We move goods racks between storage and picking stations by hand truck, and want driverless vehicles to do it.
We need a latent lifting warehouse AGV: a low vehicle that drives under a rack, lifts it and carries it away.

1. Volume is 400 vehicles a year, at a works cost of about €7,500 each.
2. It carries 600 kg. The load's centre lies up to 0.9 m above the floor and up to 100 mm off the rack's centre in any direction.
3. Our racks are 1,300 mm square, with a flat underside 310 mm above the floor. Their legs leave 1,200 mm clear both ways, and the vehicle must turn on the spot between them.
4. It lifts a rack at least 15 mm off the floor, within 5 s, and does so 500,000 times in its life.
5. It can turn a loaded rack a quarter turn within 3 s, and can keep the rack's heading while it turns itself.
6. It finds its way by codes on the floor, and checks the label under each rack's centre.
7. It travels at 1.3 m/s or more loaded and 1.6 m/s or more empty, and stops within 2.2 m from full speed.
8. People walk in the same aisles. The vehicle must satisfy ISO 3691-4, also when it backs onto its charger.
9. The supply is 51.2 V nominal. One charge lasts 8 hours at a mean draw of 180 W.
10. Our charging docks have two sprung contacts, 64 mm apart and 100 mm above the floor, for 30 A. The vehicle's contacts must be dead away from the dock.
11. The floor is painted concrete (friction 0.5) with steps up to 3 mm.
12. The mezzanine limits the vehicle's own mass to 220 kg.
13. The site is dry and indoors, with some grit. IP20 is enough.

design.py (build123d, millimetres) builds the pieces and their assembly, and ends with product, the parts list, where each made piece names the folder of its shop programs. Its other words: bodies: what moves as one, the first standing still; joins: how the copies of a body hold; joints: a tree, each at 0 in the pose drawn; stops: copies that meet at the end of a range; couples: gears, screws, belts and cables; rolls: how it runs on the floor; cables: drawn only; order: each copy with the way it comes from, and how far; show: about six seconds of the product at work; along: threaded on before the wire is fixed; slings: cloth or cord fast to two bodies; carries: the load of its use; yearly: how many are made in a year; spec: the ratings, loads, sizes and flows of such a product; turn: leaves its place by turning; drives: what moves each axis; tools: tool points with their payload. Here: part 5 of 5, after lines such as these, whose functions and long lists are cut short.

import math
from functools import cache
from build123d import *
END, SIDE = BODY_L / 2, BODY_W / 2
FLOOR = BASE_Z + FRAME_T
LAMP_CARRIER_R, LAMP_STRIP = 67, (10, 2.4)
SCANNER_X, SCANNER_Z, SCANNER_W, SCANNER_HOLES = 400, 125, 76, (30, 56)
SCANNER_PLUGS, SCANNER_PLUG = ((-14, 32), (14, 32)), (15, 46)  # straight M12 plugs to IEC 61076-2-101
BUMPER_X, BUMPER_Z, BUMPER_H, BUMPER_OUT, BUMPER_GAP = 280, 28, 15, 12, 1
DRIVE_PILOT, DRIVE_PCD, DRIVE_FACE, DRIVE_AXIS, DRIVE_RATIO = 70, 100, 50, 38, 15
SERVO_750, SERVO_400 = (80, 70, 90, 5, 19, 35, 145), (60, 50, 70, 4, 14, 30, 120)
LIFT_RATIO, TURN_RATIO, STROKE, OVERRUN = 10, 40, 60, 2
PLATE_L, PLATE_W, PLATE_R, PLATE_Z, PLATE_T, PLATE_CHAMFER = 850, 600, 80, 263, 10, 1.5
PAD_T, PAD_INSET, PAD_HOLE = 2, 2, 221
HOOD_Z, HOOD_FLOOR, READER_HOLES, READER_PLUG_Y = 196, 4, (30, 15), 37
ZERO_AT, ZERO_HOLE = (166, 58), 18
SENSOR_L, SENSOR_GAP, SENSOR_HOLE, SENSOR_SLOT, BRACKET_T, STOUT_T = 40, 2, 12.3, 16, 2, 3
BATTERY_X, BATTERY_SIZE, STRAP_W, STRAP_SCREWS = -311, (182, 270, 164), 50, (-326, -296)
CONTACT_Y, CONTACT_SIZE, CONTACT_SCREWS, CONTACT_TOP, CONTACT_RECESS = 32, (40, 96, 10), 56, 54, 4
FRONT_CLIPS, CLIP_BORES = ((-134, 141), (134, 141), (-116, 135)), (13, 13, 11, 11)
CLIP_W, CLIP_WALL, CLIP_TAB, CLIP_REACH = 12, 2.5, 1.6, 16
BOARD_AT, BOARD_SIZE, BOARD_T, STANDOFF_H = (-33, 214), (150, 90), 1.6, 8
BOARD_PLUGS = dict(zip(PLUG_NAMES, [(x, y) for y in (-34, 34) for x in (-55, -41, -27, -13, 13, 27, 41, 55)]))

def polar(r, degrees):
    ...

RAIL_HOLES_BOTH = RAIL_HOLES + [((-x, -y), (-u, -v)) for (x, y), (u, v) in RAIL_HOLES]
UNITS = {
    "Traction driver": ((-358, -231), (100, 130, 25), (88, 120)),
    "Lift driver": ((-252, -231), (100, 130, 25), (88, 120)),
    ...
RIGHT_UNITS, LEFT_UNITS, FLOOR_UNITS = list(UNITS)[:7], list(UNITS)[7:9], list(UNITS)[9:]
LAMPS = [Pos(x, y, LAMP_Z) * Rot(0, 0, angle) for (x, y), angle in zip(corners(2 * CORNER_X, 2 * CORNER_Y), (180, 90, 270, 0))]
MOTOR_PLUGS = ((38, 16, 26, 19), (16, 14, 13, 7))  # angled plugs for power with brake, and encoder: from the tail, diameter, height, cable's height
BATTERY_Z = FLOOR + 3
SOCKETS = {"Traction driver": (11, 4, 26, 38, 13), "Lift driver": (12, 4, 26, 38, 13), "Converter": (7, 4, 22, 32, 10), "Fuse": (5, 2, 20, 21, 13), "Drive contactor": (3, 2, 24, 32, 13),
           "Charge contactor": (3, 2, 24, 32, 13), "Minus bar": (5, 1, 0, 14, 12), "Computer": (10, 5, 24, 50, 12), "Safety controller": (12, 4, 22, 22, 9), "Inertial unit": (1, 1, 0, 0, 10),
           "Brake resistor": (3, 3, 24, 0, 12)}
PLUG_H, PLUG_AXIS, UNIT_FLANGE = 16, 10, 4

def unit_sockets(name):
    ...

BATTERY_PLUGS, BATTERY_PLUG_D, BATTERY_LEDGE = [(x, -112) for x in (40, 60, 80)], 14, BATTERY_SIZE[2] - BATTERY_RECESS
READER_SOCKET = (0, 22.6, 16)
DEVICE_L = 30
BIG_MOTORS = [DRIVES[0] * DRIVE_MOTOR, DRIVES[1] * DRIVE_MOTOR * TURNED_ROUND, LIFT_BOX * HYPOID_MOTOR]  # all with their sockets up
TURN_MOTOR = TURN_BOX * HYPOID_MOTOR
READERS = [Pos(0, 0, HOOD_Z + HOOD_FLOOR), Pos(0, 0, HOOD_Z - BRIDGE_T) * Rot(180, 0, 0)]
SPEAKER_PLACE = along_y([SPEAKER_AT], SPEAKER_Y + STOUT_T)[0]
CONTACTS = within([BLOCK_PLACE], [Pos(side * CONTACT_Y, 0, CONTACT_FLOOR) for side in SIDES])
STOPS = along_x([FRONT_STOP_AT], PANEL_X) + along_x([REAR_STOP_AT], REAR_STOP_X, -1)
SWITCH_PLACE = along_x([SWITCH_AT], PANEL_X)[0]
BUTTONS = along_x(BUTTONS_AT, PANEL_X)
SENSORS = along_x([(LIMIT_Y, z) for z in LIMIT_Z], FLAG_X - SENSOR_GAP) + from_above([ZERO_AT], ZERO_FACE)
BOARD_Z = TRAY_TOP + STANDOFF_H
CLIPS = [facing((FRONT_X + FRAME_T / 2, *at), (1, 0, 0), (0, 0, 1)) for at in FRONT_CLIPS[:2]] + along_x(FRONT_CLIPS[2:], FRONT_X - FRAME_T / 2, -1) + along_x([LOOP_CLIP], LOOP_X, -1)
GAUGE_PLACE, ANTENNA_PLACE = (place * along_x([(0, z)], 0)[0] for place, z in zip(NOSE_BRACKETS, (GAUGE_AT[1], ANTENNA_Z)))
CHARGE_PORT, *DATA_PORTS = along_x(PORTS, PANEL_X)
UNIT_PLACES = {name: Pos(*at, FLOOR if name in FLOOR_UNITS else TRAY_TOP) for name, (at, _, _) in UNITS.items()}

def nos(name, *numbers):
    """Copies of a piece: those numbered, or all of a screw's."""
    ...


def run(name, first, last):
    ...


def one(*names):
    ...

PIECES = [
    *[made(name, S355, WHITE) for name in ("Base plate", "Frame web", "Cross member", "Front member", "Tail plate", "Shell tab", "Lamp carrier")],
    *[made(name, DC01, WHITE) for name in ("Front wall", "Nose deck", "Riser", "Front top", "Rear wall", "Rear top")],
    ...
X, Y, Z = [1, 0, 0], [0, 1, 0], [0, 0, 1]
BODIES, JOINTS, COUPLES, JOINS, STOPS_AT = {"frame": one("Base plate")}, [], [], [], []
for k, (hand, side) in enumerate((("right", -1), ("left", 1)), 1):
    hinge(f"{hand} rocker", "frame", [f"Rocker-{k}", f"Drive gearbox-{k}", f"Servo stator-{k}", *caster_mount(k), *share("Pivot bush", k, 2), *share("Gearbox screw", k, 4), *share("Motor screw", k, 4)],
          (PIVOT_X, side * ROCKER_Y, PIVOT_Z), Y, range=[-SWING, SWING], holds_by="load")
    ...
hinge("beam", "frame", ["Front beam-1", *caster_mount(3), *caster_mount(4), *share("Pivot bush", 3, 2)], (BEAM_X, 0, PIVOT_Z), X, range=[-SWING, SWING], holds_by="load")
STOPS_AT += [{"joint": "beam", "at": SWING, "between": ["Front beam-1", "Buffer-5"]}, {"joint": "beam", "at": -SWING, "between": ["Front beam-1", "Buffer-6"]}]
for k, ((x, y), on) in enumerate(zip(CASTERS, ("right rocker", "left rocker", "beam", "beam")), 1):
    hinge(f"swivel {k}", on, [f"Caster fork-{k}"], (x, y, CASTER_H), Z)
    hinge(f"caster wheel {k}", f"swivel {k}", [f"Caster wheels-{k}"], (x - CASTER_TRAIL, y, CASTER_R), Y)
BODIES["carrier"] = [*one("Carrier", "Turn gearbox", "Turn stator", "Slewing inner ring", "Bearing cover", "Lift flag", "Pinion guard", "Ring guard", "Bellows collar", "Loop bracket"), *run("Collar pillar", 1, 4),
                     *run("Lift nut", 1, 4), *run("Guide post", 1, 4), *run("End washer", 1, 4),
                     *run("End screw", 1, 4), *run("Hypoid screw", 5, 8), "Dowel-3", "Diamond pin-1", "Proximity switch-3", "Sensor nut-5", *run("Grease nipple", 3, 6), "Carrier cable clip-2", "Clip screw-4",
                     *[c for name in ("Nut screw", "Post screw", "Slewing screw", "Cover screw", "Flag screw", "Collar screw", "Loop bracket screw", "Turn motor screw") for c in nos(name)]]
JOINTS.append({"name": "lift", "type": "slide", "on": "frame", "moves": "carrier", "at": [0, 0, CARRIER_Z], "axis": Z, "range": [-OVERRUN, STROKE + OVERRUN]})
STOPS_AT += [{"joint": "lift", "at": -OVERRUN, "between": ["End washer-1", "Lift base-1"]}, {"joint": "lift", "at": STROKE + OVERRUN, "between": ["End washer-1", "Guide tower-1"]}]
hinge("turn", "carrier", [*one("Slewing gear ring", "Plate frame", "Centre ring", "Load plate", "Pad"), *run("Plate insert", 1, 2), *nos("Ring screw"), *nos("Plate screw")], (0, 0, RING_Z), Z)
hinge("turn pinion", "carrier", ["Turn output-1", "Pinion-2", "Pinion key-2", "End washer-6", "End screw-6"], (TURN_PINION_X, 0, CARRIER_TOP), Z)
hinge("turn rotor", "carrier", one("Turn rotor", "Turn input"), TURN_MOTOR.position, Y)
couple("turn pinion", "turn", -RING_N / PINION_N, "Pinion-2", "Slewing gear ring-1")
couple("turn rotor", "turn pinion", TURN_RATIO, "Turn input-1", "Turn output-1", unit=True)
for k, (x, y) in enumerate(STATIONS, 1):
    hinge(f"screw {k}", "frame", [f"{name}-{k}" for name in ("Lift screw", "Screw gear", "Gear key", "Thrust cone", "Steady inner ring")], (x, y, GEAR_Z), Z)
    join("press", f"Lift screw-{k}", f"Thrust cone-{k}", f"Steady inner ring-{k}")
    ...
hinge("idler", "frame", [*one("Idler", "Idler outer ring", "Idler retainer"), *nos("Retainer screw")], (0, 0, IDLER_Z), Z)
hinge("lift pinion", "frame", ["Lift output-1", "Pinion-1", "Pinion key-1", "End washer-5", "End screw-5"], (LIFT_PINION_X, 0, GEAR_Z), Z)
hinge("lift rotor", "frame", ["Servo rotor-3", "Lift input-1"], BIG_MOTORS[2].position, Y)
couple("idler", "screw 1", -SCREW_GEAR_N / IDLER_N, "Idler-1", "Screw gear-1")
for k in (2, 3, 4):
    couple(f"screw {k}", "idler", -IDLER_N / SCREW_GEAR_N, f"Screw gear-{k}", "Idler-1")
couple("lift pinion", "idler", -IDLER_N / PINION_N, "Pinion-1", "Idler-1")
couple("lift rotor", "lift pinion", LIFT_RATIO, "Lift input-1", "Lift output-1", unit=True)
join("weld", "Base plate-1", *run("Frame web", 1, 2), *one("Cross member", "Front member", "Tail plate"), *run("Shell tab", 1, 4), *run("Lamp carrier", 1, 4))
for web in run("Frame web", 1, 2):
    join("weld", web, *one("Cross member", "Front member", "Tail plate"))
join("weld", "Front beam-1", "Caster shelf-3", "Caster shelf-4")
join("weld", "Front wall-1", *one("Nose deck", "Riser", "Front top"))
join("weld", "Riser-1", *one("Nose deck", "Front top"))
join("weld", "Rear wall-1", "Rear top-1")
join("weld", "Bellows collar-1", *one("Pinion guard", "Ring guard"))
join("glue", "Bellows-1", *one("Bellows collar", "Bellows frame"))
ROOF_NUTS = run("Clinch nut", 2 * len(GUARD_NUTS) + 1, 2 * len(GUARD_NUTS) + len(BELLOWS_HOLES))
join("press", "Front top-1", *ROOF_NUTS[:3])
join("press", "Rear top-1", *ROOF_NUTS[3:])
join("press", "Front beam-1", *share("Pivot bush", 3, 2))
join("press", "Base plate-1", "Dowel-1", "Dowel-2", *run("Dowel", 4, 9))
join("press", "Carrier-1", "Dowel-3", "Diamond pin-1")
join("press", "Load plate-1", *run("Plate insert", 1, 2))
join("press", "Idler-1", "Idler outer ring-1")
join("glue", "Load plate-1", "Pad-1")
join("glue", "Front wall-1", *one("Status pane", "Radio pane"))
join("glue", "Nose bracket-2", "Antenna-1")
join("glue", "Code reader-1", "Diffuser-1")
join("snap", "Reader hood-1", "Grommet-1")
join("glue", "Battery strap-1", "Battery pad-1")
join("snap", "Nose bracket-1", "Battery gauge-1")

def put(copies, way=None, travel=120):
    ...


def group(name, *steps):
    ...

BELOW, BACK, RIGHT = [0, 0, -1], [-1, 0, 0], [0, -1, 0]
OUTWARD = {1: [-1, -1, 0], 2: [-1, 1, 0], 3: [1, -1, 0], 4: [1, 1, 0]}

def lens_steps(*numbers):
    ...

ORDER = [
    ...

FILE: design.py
    group("front shell", put("Front wall-1"), put("Nose deck-1", Z, 70), put("Riser-1", Z, 70), put("Front top-1", Z, 30), put(ROOF_NUTS[:3], BELOW, 20), *lens_steps(3, 4), put(one("Status pane", "Radio pane"), BACK, 30)),
    group("rear shell", put("Rear wall-1"), put("Rear top-1", Z, 30), put(ROOF_NUTS[3:], BELOW, 20), put("Name plate-1", RIGHT, 20), put(run("Rivet", 1, 4), RIGHT, 20), *lens_steps(1, 2)),
    group("bellows", put("Bellows collar-1"), put(one("Pinion guard", "Ring guard"), Z, 30), put("Bellows-1", BELOW, 30), put("Bellows frame-1", BELOW, 30)),
    group("plate", put("Load plate-1"), put(run("Plate insert", 1, 2), BELOW, 30), put("Plate frame-1", BELOW, 40), put(nos("Plate screw"), BELOW, 40), put("Pad-1", Z, 20)),
    put("@frame"), put(run("Wheel cable clip", 1, 2), X, 20), put(run("Clip screw", 1, 2), X, 20), put("Carrier cable clip-1", BACK, 20), put("Clip screw-3", BACK, 20),
    *[put(f"Lamp strip-{k}", way, 30) for k, way in OUTWARD.items()],
    put(run("Buffer", 1, 6) + nos("Dowel", 1, 2) + run("Dowel", 4, 9), Z, 140), put("@rocker 1", Z, 180), put("@rocker 2", Z, 180), put("@beam", Z, 180), put(nos("Seat screw"), Z, 160),
    put(one(*FLOOR_UNITS), Z), put(nos("Inertial unit screw") + nos("Resistor screw"), Z), put("@lift", Z, 240), put(nos("Lift base screw"), BELOW, 40),
    put(["Cable shelf-1", "Cable duct-1"], Z), put(nos("Shelf screw") + nos("Duct screw"), Z),
    put(run("Nose bracket", 1, 2), Z), put(nos("Nose bracket screw"), Z, 140), put(one("Battery gauge", "Antenna"), X, 30),
    put("@panel", Z, 180), put(nos("Panel screw"), Z, 180), put("@scanner", Z), put(nos("Scanner bracket screw"), X, 40),
    put("Speaker bracket-1", Z), put(nos("Speaker bracket screw"), Z), put("Speaker-1", Z), put(nos("Speaker screw"), Y, 20),
    put("@charge block", BACK, 50), put(nos("Block screw"), BACK, 50), put("Battery tray-1", Z, 240), put(nos("Battery tray screw"), Z, 240),
    put(run("Pillar", 1, 8), Z, 160), put("@power tray", Z), put("@signal tray", Z), put(nos("Tray screw"), Z, 80), put(run("Cable fence", 1, 2), Z), put(nos("Fence screw"), Z),
    put("Battery-1", Z, 240), put("@strap", Z, 80), put(nos("Strap screw"), Z, 80),
    put("@guard 1", Z, 200), put("@guard 2", Z, 200), put(nos("Guard screw"), BELOW, 30),
    put("Bumper rail-1", X, 200), put("Bumper rail-2", BACK, 200), *[put(f"Rail screw-{k}", (u, v, 0), 20) for k, (_, (u, v)) in enumerate(RAIL_HOLES_BOTH, 1)],
    put("Safety edge-1", X, 200), put("Safety edge-2", BACK, 200),
    # The shell halves carry no wire. They drop in behind the safety edges, and come off again without them.
    *[{"put": [f"@{name} shell"], "path": [[0, 0, 4], [way * 18, 0, 0], [0, 0, 240]]} for name, way in (("front", 1), ("rear", -1))],
    put(run("Side screw", 1, 4), RIGHT, 30), put(run("Side screw", 5, 8), Y, 30), put(nos("Top screw"), Z, 30),
    put("@bellows", Z, 60), put(nos("Collar screw") + nos("Bellows screw"), Z, 40), put("@plate", Z, 60), put("Centre ring-1", Z, 40), put(nos("Ring screw"), Z, 40),
]

# ---------------------------------------------------------------- cables

BEND_R = 3.4  # in diameters
RED, BLUE, ORANGE, GREEN, YELLOW, GREY, VIOLET, DARK = (f"{colour} rubber" for colour in ("#b3201c", "#1f3f8f", "#e8701a", "#2e8b4a", "#d9b81e", "#77797c", "#6a3d9a", "#18181a"))


def spot(place, *at):
    return tuple((place * Pos(*at)).position)


def socket(unit, k):
    """An angled plug is given by its middle and its radius."""
    return *spot(UNIT_PLACES[unit], *unit_sockets(unit)[k], UNITS[unit][1][2] + PLUG_AXIS), SOCKETS[unit][4] / 2


def plug(name):
    return spot(Pos(*BOARD_AT, BOARD_Z), *BOARD_PLUGS[name], BOARD_T)


def motor_plug(place, size, k):
    at, d, _, axis = MOTOR_PLUGS[k]
    return *spot(place, 0, size[0] / 2 + axis, at - size[6]), d / 2


def wheel_lead(body, motor, k):
    """It leaves its plug forward, and swings round to its clip in a quarter circle."""
    x, y, z, r = motor_plug(motor, SERVO_750, k)
    return body, (x, y, z, r), (DRIVE_FACE + SERVO_750[6] - 5, y, z)


def clipped(k, along, across, up=0):
    """A point on a line through a clip, counted from the middle of its ring."""
    return spot(CLIPS[k], CLIP_REACH + across, along, CLIP_BORES[k] / 2 + CLIP_WALL + up)


def battery(k):
    return *spot(Pos(BATTERY_X, 0, BATTERY_Z), *BATTERY_PLUGS[k], BATTERY_LEDGE + PLUG_AXIS), BATTERY_PLUG_D / 2


def behind(place, x=0):
    """The terminals of a panel device."""
    return spot(place, x, 0, -DEVICE_L)


def scanner_plug(k):
    y, z = SCANNER_PLUGS[k]
    return SCANNER_X - SCANNER_W / 2 - SCANNER_PLUG[1], y, SCANNER_Z + z


def lamp(k):
    return spot(LAMPS[k], *polar(LAMP_CARRIER_R + LAMP_STRIP[1] / 2, 8 if k in (1, 2) else 82), LAMP_STRIP[0] / 2)


def laid(body, d, points):
    """Points and headings along straight runs whose corners are rounded."""
    rims = [p[3] if len(p) > 3 else 0 for p in (points[0], points[-1])]
    points = [Vector(p[:3]) for p in points]
    for end, near, rim in zip((0, -1), (1, -2), rims):
        points[end] += (points[near] - points[end]).normalized() * rim
    legs = [b - a for a, b in zip(points, points[1:])]
    ways = [leg.normalized() for leg in legs]
    angles = [math.radians(a.get_angle(b)) for a, b in zip(ways, ways[1:])]
    wish = [0, *[BEND_R * d * math.tan(angle / 2) for angle in angles], 0]
    marks = [(points[0], ways[0])]
    for k, angle in enumerate(angles, 1):
        a, b = ways[k - 1], ways[k]
        reach = wish[k] * min(1, *[legs[j].length / (wish[j] + wish[j + 1]) for j in (k - 1, k)])
        crown = [(points[k] + (b - a).normalized() * reach * math.tan(angle / 4), (a + b).normalized())] if angle > 1 else []
        marks += [(points[k] - a * reach, a), *crown, (points[k] + b * reach, b)]
    marks = [m for k, m in enumerate(marks) if k == 0 or (m[0] - marks[k - 1][0]).length > 1]
    marks = [m for m in marks if (m[0] - points[-1]).length > 1] + [(points[-1], ways[-1])]
    return [[body, [round(v, 2) for v in at], [round(v, 3) for v in way]] for at, way in marks]


def hanging(start, end):
    """The half circle that hangs from one upright clip and rises toward the other."""
    start, down = Vector(start), Vector(0, 0, -1)
    half = (Vector(end[0], end[1], start.Z) - start) / 2
    out, r = half.normalized(), half.length
    marks = [(start + half + (down * s - out * c) * r, down * c + out * s) for c, s in (polar(1, angle) for angle in (45, 90, 135, 180))]
    return [["frame", [round(v, 2) for v in at], [round(v, 3) for v in way]] for at, way in marks]


def cable(d, finish, *points, loop=None):
    """loop: a moving body and the cable's way on it; from there it hangs free to its first point on the frame."""
    moving = laid(loop[0], d, loop[1:]) if loop else []
    slack = hanging(loop[-1], points[0]) if loop and loop[0] == "carrier" else []
    return {"d": d, "finish": finish, "through": moving + slack + laid("frame", d, points)}


# Rails
#   51.2 V drives: battery (90 A, 150 A for 10 s) - 80 A slow fuse - drive contactor - lift driver - traction driver - minus bar - battery, in 10 mm2.
#     All four motors draw 70 A at their rating; both wheels at peak torque and top speed draw 100 A, for a second.
#   51.2 V charge: rear contacts - charge contactor - 40 A fuse - battery, 30 A in 6 mm2; the contacts are dead until the contactor closes.
#   51.2 V hand charge: socket in the nose - 25 A fuse - battery, 20 A in 4 mm2. It needs no contactor, so it wakes a pack that has cut off,
#     and feeds the converter, and with it the brake release, at once. The vehicle itself goes to charge at 20 %.
#   51.2 V control: 5 A fuse - main switch - converter - minus bar, 3 A.
#   24 V, 6.2 A from the converter, each in a two-core cable: computer with both readers 1.2 A, safety controller 0.5 A, IO board 0.5 A, both drivers' logic and brakes 1.1 A each.
#   5 V, 0.5 A on the IO board, for its controller and CAN transceiver.
# Motors (20 A, 60 A peak, in 2 mm2; the turn motor half of that in 1 mm2), each with its brake in an orange cable and its encoder in a green one
#   Traction driver: right and left wheel, and the brake resistor, 2.2 kW at 58 V. Lift driver: lift and turn.
#   The resistor's thermal switch lies in series with the drive contactor's coil: if the chopper fails on, it cuts the supply, and the drivers' fault holds it off until a reset.
#   The carrier's three cables are of drag-chain grade (7.5 diameters) and hang 200 long in a U of radius 52, 8.6 diameters of the thickest.
#     The U rolls: its bottom rises by half the stroke, its radius stays, and its legs leave both clips straight. Its points are those of the lowered lift
# Safety controller (yellow): both stop buttons, both safety edges, the scanner's outputs, the reset button, the wheels' safe speed and the computer's wish for a field come in.
#   It picks the scanner's field by the speed, and allows the short docking field only under 0.3 m/s. The fields span 230 degrees, clear of the riser.
#   On a trip it has the drivers brake (safe stop 1): at 0.7 m/s2 from up to 1.5 m/s, the most with a load, which takes 1.6 m, and at 1 m/s2 from the empty vehicle's 1.9 m/s, which takes 1.8 m.
#   The 0.9 kJ of a full vehicle go to the battery or, if that is full or off, to the resistor.
#   No scanner looks back, so the vehicle turns on the spot and reverses only onto its charger, at a safely limited 0.05 m/s.
#   The rear edge then switches after 2 mm, 50 ms of response take 2.5 and the stop 1.8: 6.3 of its 9 mm of rubber.
#   At standstill, or after 2.5 s, it takes the torque off and the spring brakes close; after a stop button or an edge it opens the drive contactor too.
# IO board (grey): both lift limits, the plate's zero, start and brake release come in; lamps, speaker, gauge and the charge contactor's coil go out.
# Computer: scanner and both code readers by Ethernet, inertial unit, antenna and service sockets; CAN (violet) to board, battery and drivers.
# No unit has a fan: drivers and converter give their heat to the aluminium tray, the resistor to the base plate.
CABLES = [
    # Battery plus to the fuse
    cable(7, RED, battery(2), (-206, -136, 174), (-206, -158, 174), (-206, -188, 204), (-170, -188, 204), (-152, -188, 186), socket("Fuse", 1)),
    # Battery minus to the bar
    cable(7, BLUE, battery(1), (-230, -132, 174), (-230, -158, 174), (-230, -190, 206), (-230, -212, 206), (-230, -230, 188), (-206, -254, 188), socket("Minus bar", 4)),
    # Fuse to the drive contactor
    cable(7, RED, socket("Fuse", 4), (-136, -264, 186), (-116, -264, 166), (-94, -264, 166), (-66, -264, 194), socket("Drive contactor", 1)),
    # Drive contactor to the lift driver
    cable(7, RED, socket("Drive contactor", 2), (-110, -258, 194), (-158, -258, 194), (-184, -258, 220), (-212, -258, 192), socket("Lift driver", 6)),
    # Minus bar to the lift driver
    cable(7, BLUE, socket("Minus bar", 0), (-168, -182, 188), (-122, -182, 188), (-122, -208, 162), (-122, -288, 162), (-238, -298, 190), socket("Lift driver", 10)),
    # Plus on to the traction driver
    cable(7, RED, socket("Lift driver", 8), socket("Traction driver", 10)),
    # Minus on to the traction driver
    cable(7, BLUE, socket("Lift driver", 4), (-318, -258, 190), socket("Traction driver", 6)),
    # Right motor and brake
    cable(8, ORANGE, clipped(0, 7, 2.5), clipped(0, -7, 2.5), (244, -44, 158), (300, -44, 158), (300, -100, 158), (230, -100, 158), (230, -170, 158), (142, -170, 158), (126, -170, 174),
          (-282, -170, 174), (-298, -170, 190), (-322, -170, 190), socket("Traction driver", 2), loop=wheel_lead("right rocker", BIG_MOTORS[0], 0)),
    # Left motor and brake
    cable(8, ORANGE, clipped(1, -7, 2.5), clipped(1, 7, 2.5), (244, -44, 158), (244, -84, 198), (244, -116, 166), (224, -136, 166), (224, -178, 166), (-158, -178, 166), (-182, -178, 190),
          (-218, -214, 190), (-302, -214, 190), socket("Traction driver", 7), loop=wheel_lead("left rocker", BIG_MOTORS[1], 0)),
    # Lift motor and brake
    cable(8, ORANGE, motor_plug(BIG_MOTORS[2], SERVO_750, 0), (-190, 128, 196), (-190, -130, 196), (-190, -160, 166), (-166, -184, 166), (-166, -208, 190), (-166, -268, 190),
          socket("Lift driver", 11)),
    # Turn motor and brake
    cable(6, ORANGE, clipped(2, -7, 0, 2.5), clipped(2, 41, 0, 2.5), (180, -188, 200), (158, -174, 182), (-162, -174, 182), (-184, -174, 204), (-216, -162, 192), (-240, -162, 192),
          socket("Lift driver", 2), loop=("carrier", motor_plug(TURN_MOTOR, SERVO_400, 0), (184, 70, 110), clipped(3, 27, -52, 2.5), clipped(3, 27, 0, 2.5), clipped(3, -7, 0, 2.5))),
    # Plus charging contact to its contactor
    cable(6, RED, spot(CONTACTS[1], 0, CONTACT_TOP + 5, CONTACT_SIZE[2] / 2), (-438, -32, 186), (-438, -108, 186), (-438, -142, 152), (-214, -142, 152), (-198, -142, 168), (-198, -168, 194),
          (-28, -168, 194), socket("Charge contactor", 0)),
    # Charge contactor to the fuse
    cable(6, RED, socket("Charge contactor", 2), (-46, -256, 194), (-80, -256, 160), (-106, -256, 186), socket("Fuse", 3)),
    # Minus charging contact to the bar
    cable(6, BLUE, spot(CONTACTS[0], 0, CONTACT_TOP + 5, CONTACT_SIZE[2] / 2), (-440, 32, 192), (-440, -110, 192), (-440, -140, 162), (-418, -162, 162), (-270, -162, 162), (-228, -162, 204),
          (-208, -182, 204), (-208, -202, 204), (-208, -218, 188), socket("Minus bar", 3)),
    # Charge socket to the fuse
    cable(4, RED, behind(CHARGE_PORT, -4), (388, -40, 72), (372, -68, 156), (266, -138, 164), (240, -182, 170), (90, -180, 186), (-122, -180, 186), (-126, -232, 186), socket("Fuse", 0)),
    # Charge socket to the bar
    cable(4, BLUE, behind(CHARGE_PORT, 4), (390, -32, 72), (356, -52, 156), (226, -186, 178), (-116, -182, 172), (-138, -192, 162), (-164, -192, 188), socket("Minus bar", 1)),
    # Brake resistor
    cable(5, ORANGE, socket("Brake resistor", 0), (122, 286, 68), (158, 258, 178), (52, 262, 178), (44, 228, 190), (22, 216, 210), (-24, 172, 214), (-180, 166, 214), (-192, 164, 190),
          (-190, -124, 188), (-208, -142, 188), (-296, -166, 172), (-358, -180, 192), socket("Traction driver", 1)),
    # Right encoder
    cable(5, GREEN, clipped(0, 7, -4), clipped(0, -7, -4), (242, -102, 152), (242, -102, 116), (242, -134, 116), (242, -152, 134), (214, -152, 162), (198, -168, 162), (176, -168, 184),
          (-178, -168, 184), (-190, -180, 184), (-314, -180, 184), (-332, -180, 202), (-356, -180, 202), (-368, -180, 190), (-384, -180, 190), socket("Traction driver", 0),
          loop=wheel_lead("right rocker", BIG_MOTORS[0], 1)),
    # Left encoder
    cable(5, GREEN, clipped(1, -7, -4), clipped(1, 7, -4), (240, 62, 136), (248, -86, 142), (260, -146, 164), (184, -172, 188), (-132, -172, 188), (-216, -186, 214), (-222, -204, 192),
          (-344, -204, 192), socket("Traction driver", 5), loop=wheel_lead("left rocker", BIG_MOTORS[1], 1)),
    # Lift encoder
    cable(5, GREEN, motor_plug(BIG_MOTORS[2], SERVO_750, 1), (-198, 144, 184), (-198, 124, 204), (-198, 108, 204), (-186, 96, 204), (-186, -118, 204), (-218, -150, 204), (-232, -150, 190),
          (-264, -150, 190), socket("Lift driver", 1)),
    # Turn encoder
    cable(5, GREEN, clipped(2, -7, 0, -3), clipped(2, 15, 0, -3), (218, -158, 182), (186, -158, 150), (182, -186, 152), (94, -190, 182), (28, -180, 180), (-144, -180, 180), (-144, -234, 180),
          (-170, -244, 216), (-198, -246, 190), socket("Lift driver", 7),
          loop=("carrier", motor_plug(TURN_MOTOR, SERVO_400, 1), (198, 128, 122), (198, 70, 122), clipped(3, 27, -68, -3), clipped(3, 27, 0, -3), clipped(3, -7, 0, -3))),
    # Control fuse to the main switch
    cable(3, RED, socket("Fuse", 2), (-172, -244, 186), (-164, -218, 158), (-164, -176, 158), (224, -176, 158), (246, -104, 194), (278, 86, 160), (370, 86, 160), (366, 96, 90),
          behind(SWITCH_PLACE, -4)),
    # Main switch to the converter
    cable(3, RED, behind(SWITCH_PLACE, 4), (362, 104, 90), (360, 92, 154), (248, 90, 166), (258, -158, 182), socket("Converter", 6)),

    # Converter to the minus bar
    cable(3, BLUE, socket("Converter", 5), (36, -222, 194), (36, -184, 194), (20, -184, 178), (-132, -184, 178), (-142, -184, 168), (-152, -194, 168), (-170, -194, 168), (-170, -214, 188),
          socket("Minus bar", 2)),
    # 24 V to the computer
    cable(4, DARK, socket("Converter", 0), (28, -168, 194), (8, -168, 214), (-6, -168, 200), (-196, -168, 200), (-196, -128, 200), (-196, -120, 192), (-196, 128, 192), (-196, 140, 180),
          (-196, 164, 180), (-210, 164, 194), (-226, 164, 194), (-254, 192, 194), (-268, 192, 194), socket("Computer", 8)),
    # 24 V to the safety controller
    cable(4, DARK, socket("Converter", 3), (240, -170, 188), (256, -78, 168), (250, 104, 160), (244, 192, 194), socket("Safety controller", 7)),
    # 24 V to the IO board
    cable(4, DARK, socket("Converter", 1), (48, -174, 194), (34, -174, 208), (-204, -170, 210), (-204, -154, 194), (-200, 128, 188), (-212, 140, 188), (-188, 172, 200), (-98, 172, 200),
          (-88, 180, 192), plug("supply")),
    # 24 V to the traction driver
    cable(4, DARK, socket("Converter", 2), (56, -188, 194), (34, -188, 172), (-154, -188, 172), (-168, -188, 158), (-194, -188, 184), (-226, -220, 184), (-362, -220, 184), (-370, -220, 192),
          (-386, -220, 192), socket("Traction driver", 4)),
    # 24 V to the lift driver
    cable(4, DARK, socket("Converter", 4), (16, -224, 194), (16, -214, 184), (16, -184, 184), (-120, -184, 184), (-120, -206, 184), (-120, -220, 198), (-206, -220, 198), (-214, -220, 190),
          (-254, -220, 190), socket("Lift driver", 5)),
    # Scanner supply, field choice and safety outputs
    cable(5, YELLOW, scanner_plug(1), (300, 14, 157), (252, 62, 156), (252, 116, 156), (252, 128, 168), (252, 188, 168), (226, 188, 194), (158, 188, 194),
          (146, 200, 194), socket("Safety controller", 11)),
    # Scanner data
    cable(5, GREEN, scanner_plug(0), (306, -14, 158), (260, 42, 156), (264, 56, 170), (260, 184, 168), (222, 184, 206), (100, 178, 188), (-196, 168, 194), socket("Computer", 9)),
    # Front stop button
    cable(4, YELLOW, behind(STOPS[0]), (370, -100, 84), (370, -88, 162), (274, -32, 166), (268, 30, 166), (254, 54, 166), (254, 64, 172), (254, 172, 172), (254, 190, 190), (240, 190, 204),
          (152, 190, 204), (142, 190, 194), (116, 190, 194), socket("Safety controller", 10)),
    # Rear stop button
    cable(4, YELLOW, behind(STOPS[1]), (-366, 204, 188), (-340, 178, 188), (-200, 178, 188), (-180, 178, 208), (-16, 178, 208), (-6, 168, 208), (46, 168, 208), (60, 168, 194),
          socket("Safety controller", 8)),
    # Front safety edge
    cable(3, YELLOW, (BUMPER_X + 3, SIDE + BUMPER_GAP, FLOOR + 3), (282, 246, 34), (130, 246, 34), (130, 274, 34), (130, 274, 130), (146, 274, 146), (146, 244, 176), (146, 244, 194),
          socket("Safety controller", 3)),
    # Rear safety edge
    cable(3, YELLOW, (-BUMPER_X - 3, SIDE + BUMPER_GAP, FLOOR + 3), (-282, 298, 36), (-222, 298, 36), (-156, 294, 160), (-88, 226, 160), (58, 226, 160), (36, 216, 196),
          socket("Safety controller", 0)),
    # Reset button
    cable(3, YELLOW, behind(BUTTONS[0]), (372, -117, 135), (356, -110, 164), (266, -40, 166), (262, 30, 166), (256, 56, 180), (256, 162, 180), (256, 190, 208),
          (134, 190, 208), (120, 190, 194), (120, 208, 194), socket("Safety controller", 6)),
    # Safe stop of the traction driver
    cable(4, YELLOW, socket("Safety controller", 9), (82, 172, 194), (68, 172, 208), (-4, 172, 208), (-14, 182, 208), (-192, 182, 208), (-192, 154, 208), (-214, 132, 208), (-214, -114, 208),
          (-214, -122, 200), (-214, -134, 200), (-328, -248, 200), (-338, -248, 190), (-350, -248, 190), socket("Traction driver", 9)),
    # Safe stop of the lift driver
    cable(4, YELLOW, socket("Safety controller", 4), (52, 212, 194), (52, 168, 194), (14, 168, 194), (4, 168, 204), (-10, 182, 204), (-202, 182, 204), (-202, 158, 204), (-202, 150, 212),
          (-202, 118, 212), (-202, 104, 198), (-202, -132, 198), (-216, -146, 198), (-216, -174, 198), (-248, -174, 198), (-248, -218, 198), (-248, -226, 190), (-248, -252, 190),
          socket("Lift driver", 9)),
    # The wheels' safe speed
    cable(4, YELLOW, socket("Traction driver", 8), (-372, -244, 190), (-342, -244, 190), (-332, -244, 200), (-226, -138, 200), (-216, -138, 210), (-196, -138, 210), (-196, -118, 210),
          (-196, -104, 196), (-196, 90, 196), (-196, 104, 210), (-196, 124, 210), (-196, 146, 188), (-196, 166, 208), (-196, 186, 208), (-12, 186, 208), (-2, 176, 208), (54, 176, 208),
          (68, 176, 194), (68, 206, 194), socket("Safety controller", 5)),
    # The computer's wish for a field
    cable(3, YELLOW, socket("Computer", 1), (-328, 274, 194), (-328, 296, 158), (-152, 296, 158), (-86, 230, 158), (50, 230, 158), (50, 230, 194), socket("Safety controller", 1)),
    # Coil of the drive contactor: from the safety controller to the brake resistor's thermal switch
    cable(3, YELLOW, socket("Safety controller", 2), (116, 255, 194), (150, 255, 194), (150, 255, 162), (212, 250, 162), (212, 250, 68), socket("Brake resistor", 1)),
    # From the thermal switch on to the coil
    cable(3, YELLOW, socket("Brake resistor", 2), (230, 254, 68), (228, 246, 146), (240, 142, 200), (238, -180, 198), (-98, -178, 202), (-92, -198, 194), socket("Drive contactor", 0)),
    # Shelf reader
    cable(4, GREEN, spot(READERS[0], *READER_SOCKET), (0, READER_PLUG_Y, 216), (0, READER_PLUG_Y, HOOD_Z - 4), (-2, 40, 160), (-2, 146, 160), (-106, 146, 160), (-124, 164, 160), (-124, 234, 160),
          (-236, 234, 160), (-236, 234, 194), socket("Computer", 4)),
    # Floor reader
    cable(4, GREEN, spot(READERS[1], *READER_SOCKET), (-2, -62, 176), (-2, -70, 168), (-2, -118, 168), (-2, -126, 160), (-2, -146, 160), (-110, -146, 160), (-130, -166, 160), (-168, -166, 160),
          (-182, -166, 174), (-182, -84, 174), (-214, -52, 174), (-214, -32, 194), (-214, 146, 194), (-246, 178, 194), (-304, 178, 194), socket("Computer", 7)),
    # Inertial unit
    cable(4, GREY, socket("Inertial unit", 0), (238, 70, 60), (238, 124, 114), (238, 124, 176), (254, 140, 176), (254, 168, 176), (254, 194, 202), (72, 194, 202), (56, 178, 202), (0, 178, 202),
          (-8, 186, 202), (-196, 186, 202), (-208, 174, 202), (-242, 174, 202), (-250, 174, 194), (-298, 174, 194), socket("Computer", 6)),
    # Antenna
    cable(3, DARK, spot(ANTENNA_PLACE, 0, 0, 0), (414, 178, 120), (370, 178, 164), (262, 178, 164), (262, 178, 182), (262, 198, 202), (70, 198, 202), (54, 182, 202), (2, 182, 202), (-6, 190, 202),
          (-64, 190, 202), (-74, 200, 202), (-352, 200, 202), (-352, 218, 202), (-352, 226, 194), socket("Computer", 0)),
    # Service socket 1
    cable(4, GREY, behind(DATA_PORTS[0]), (386, 0, 72), (386, 46, 76), (366, 50, 90), (366, 50, 160), (300, 60, 160), (262, 84, 176), (258, 164, 176), (258, 194, 206),
          (76, 194, 206), (62, 180, 206), (0, 180, 206), (-10, 190, 206), (-192, 190, 206), (-212, 170, 206), (-234, 170, 206), (-246, 170, 194), (-320, 170, 194), socket("Computer", 5)),
    # Service socket 2
    cable(4, GREY, behind(DATA_PORTS[1]), (356, 36, 70), (362, 34, 156), (272, 124, 156), (266, 194, 212), (28, 194, 212), (-62, 196, 192), (-218, 192, 198), socket("Computer", 3)),
    # CAN from the computer to the IO board
    cable(4, VIOLET, socket("Computer", 2), (-292, 242, 194), (-276, 242, 194), (-254, 220, 194), (-254, 208, 206), (-244, 198, 206), (-72, 198, 206), (-74, 180, 192), plug("computer")),
    # CAN on to the lift driver
    cable(4, VIOLET, plug("drivers"), (-60, 248, 198), (-58, 168, 198), (-176, 168, 198), (-204, 140, 198), (-204, 128, 198), (-204, 112, 182), (-204, -136, 182), (-212, -144, 182), (-212, -166, 182),
          (-212, -174, 190), socket("Lift driver", 3)),
    # CAN on to the traction driver
    cable(4, VIOLET, socket("Lift driver", 0), socket("Traction driver", 3)),
    # CAN to the battery
    cable(4, VIOLET, battery(0), (-258, -98, 174), (-202, -98, 174), (-202, -78, 174), (-202, -68, 164), (-214, -56, 164), (-214, -32, 188), (-214, 144, 188), (-182, 176, 188), (-172, 176, 198),
          (-106, 176, 198), (-78, 204, 198), (-60, 180, 198), plug("battery")),
    # Coil of the charge contactor
    cable(3, GREY, plug("charge coil"), (-46, 180, 192), (-44, 174, 204), (-198, 174, 204), (-198, 174, 180), (-186, 162, 180), (-186, 150, 180), (-186, 142, 188), (-186, -132, 188),
          (-186, -158, 162), (-162, -182, 162), (-40, -182, 162), (-40, -216, 162), (-40, -216, 194), (-16, -216, 194), socket("Charge contactor", 1)),
    # Lower limit switch
    cable(3, GREY, spot(SENSORS[0], 0, 0, -SENSOR_L), (-214, -62, 112), (-214, -62, 170), (-214, -30, 202), (-214, 128, 202), (-174, 168, 202), (-32, 168, 202), (-20, 180, 202), plug("low limit")),
    # Upper limit switch
    cable(3, GREY, spot(SENSORS[1], 0, 0, -SENSOR_L), (-206, -62, 184), (-206, -40, 206), (-206, 136, 206), (-174, 168, 206), (-4, 168, 206), (-6, 180, 192), plug("high limit")),
    # The plate's zero switch
    cable(3, GREY, clipped(2, -7, -3.7, -0.6), clipped(2, 37, -3.7, -0.6), (254, 26, 174), (242, 200, 198), (76, 202, 208), (8, 180, 198), plug("turn zero"),
          loop=("carrier", spot(SENSORS[2], 0, 0, -SENSOR_L), (*ZERO_AT, 194), (144, 58, 194), (144, 58, 120), clipped(3, 22, 3.7, 45), clipped(3, 22, 3.7, -0.6), clipped(3, -7, 3.7, -0.6))),
    # Battery gauge
    cable(3, GREY, spot(GAUGE_PLACE, 0, 0, -16), (410, -182, 70), (422, -122, 160), (422, -62, 160), (288, -22, 168), (252, 174, 192), (166, 184, 188), (22, 180, 188), plug("gauge")),
    # Speaker
    cable(3, GREY, spot(SPEAKER_PLACE, 0, 0, 26), (274, -268, 96), (246, -162, 190), (266, -82, 182), (246, -36, 164), (244, 108, 174), (260, 124, 164), (260, 200, 164), (234, 192, 190),
          (-52, 192, 190), (-46, 248, 200), plug("speaker")),
    # Start button
    cable(3, GREY, behind(BUTTONS[2]), (370, 100, 138), (342, 100, 166), (272, 100, 156), (236, 192, 170), (120, 194, 188), (60, 254, 186), (4, 254, 186), (-20, 248, 192), plug("start")),
    # Brake release button
    cable(3, GREY, behind(BUTTONS[1]), (368, -82, 136), (368, -82, 162), (274, -20, 170), (264, 198, 184), (110, 208, 190), (62, 256, 190), (-6, 248, 202), plug("brake release")),
    # Corner lamp 1
    cable(3, GREY, lamp(0), (-384, -312, 154), (-212, -312, 154), (-200, -312, 166), (-200, -180, 166), (-190, -170, 166), (-190, -128, 208), (-190, 124, 208), (-190, 136, 196), (-190, 152, 212),
          (-190, 204, 212), (-178, 204, 200), (-86, 204, 200), (-88, 248, 200), plug("lamp 1")),
    # Corner lamp 2
    cable(3, GREY, lamp(1), (-384, 312, 166), (-150, 274, 158), (-74, 248, 198), plug("lamp 2")),
    # Corner lamp 3
    cable(3, GREY, lamp(2), (384, -312, 86), (360, -312, 86), (360, -312, 34), (288, -240, 34), (276, -240, 34), (238, -202, 34), (238, -160, 34), (238, -160, 92), (238, -104, 148), (238, 86, 148),
          (256, 104, 148), (256, 114, 158), (256, 196, 158), (228, 196, 186), (142, 196, 186), (86, 252, 186), (76, 252, 196), (46, 252, 196), (28, 270, 196), (8, 248, 196), plug("lamp 3")),
    # Corner lamp 4
    cable(3, GREY, lamp(3), (384, 312, 78), (296, 248, 38), (136, 248, 38), (110, 280, 146), (22, 248, 218), plug("lamp 4")),
]

product = {
    "name": "Latent lifting warehouse AGV, 600 kg",
    "yearly": 400,
    "pieces": {name: piece for entry in PIECES for name, piece in entry.items()},
    "bodies": BODIES,
    "joins": JOINS,
    "joints": JOINTS,
    "stops": STOPS_AT,
    "couples": COUPLES,
    "slings": [["Bellows-1", "frame", "carrier"]],
    # Wheels: 2.39 N m x 15 x 0.93. Lift: 2.39 N m x 15 x 0.85 on Tr24 x 5 screws of 0.33 efficiency. Turn: 1.27 N m x 200 x 0.8.
    "drives": [
        {"joint": "right wheel", "by": ["Servo stator-1", "Servo rotor-1"], "rated": 33, "peak": 100, "speed": 1200, "brake": True},
        {"joint": "left wheel", "by": ["Servo stator-2", "Servo rotor-2"], "rated": 33, "peak": 100, "speed": 1200, "brake": True},
        {"joint": "lift", "by": ["Servo stator-3", "Servo rotor-3"], "rated": 12000, "peak": 24000, "speed": 16.6, "brake": True},
        {"joint": "turn", "by": ["Turn stator-1", "Turn rotor-1"], "rated": 200, "peak": 400, "speed": 90, "brake": True},
    ],
    "tools": [{"on": "Load plate-1", "at": [0, 0, PLATE_Z + PLATE_T + PAD_T], "payload_kg": 600}],
    "rolls": {"along": X, "wheels": [["right wheel", "Tyre-1"], ["left wheel", "Tyre-2"], *[[f"caster wheel {k}", f"Caster wheels-{k}"] for k in (1, 2, 3, 4)]]},
    "carries": [{"on": ["Pad-1"], "newtons": 5900}],
    "cables": CABLES,
    "order": ORDER,
    "show": [{"move": {"roll": 500}, "seconds": 1}, {"move": {"lift": STROKE}, "seconds": 3.6}, {"move": {"turn": 180, "roll": 0}, "seconds": 2}],
    "spec": {"size": [924, 664, 275], "grams": 195000, "volts": 51.2, "watts": 180, "ip": 20, "run_hours": 8},
}
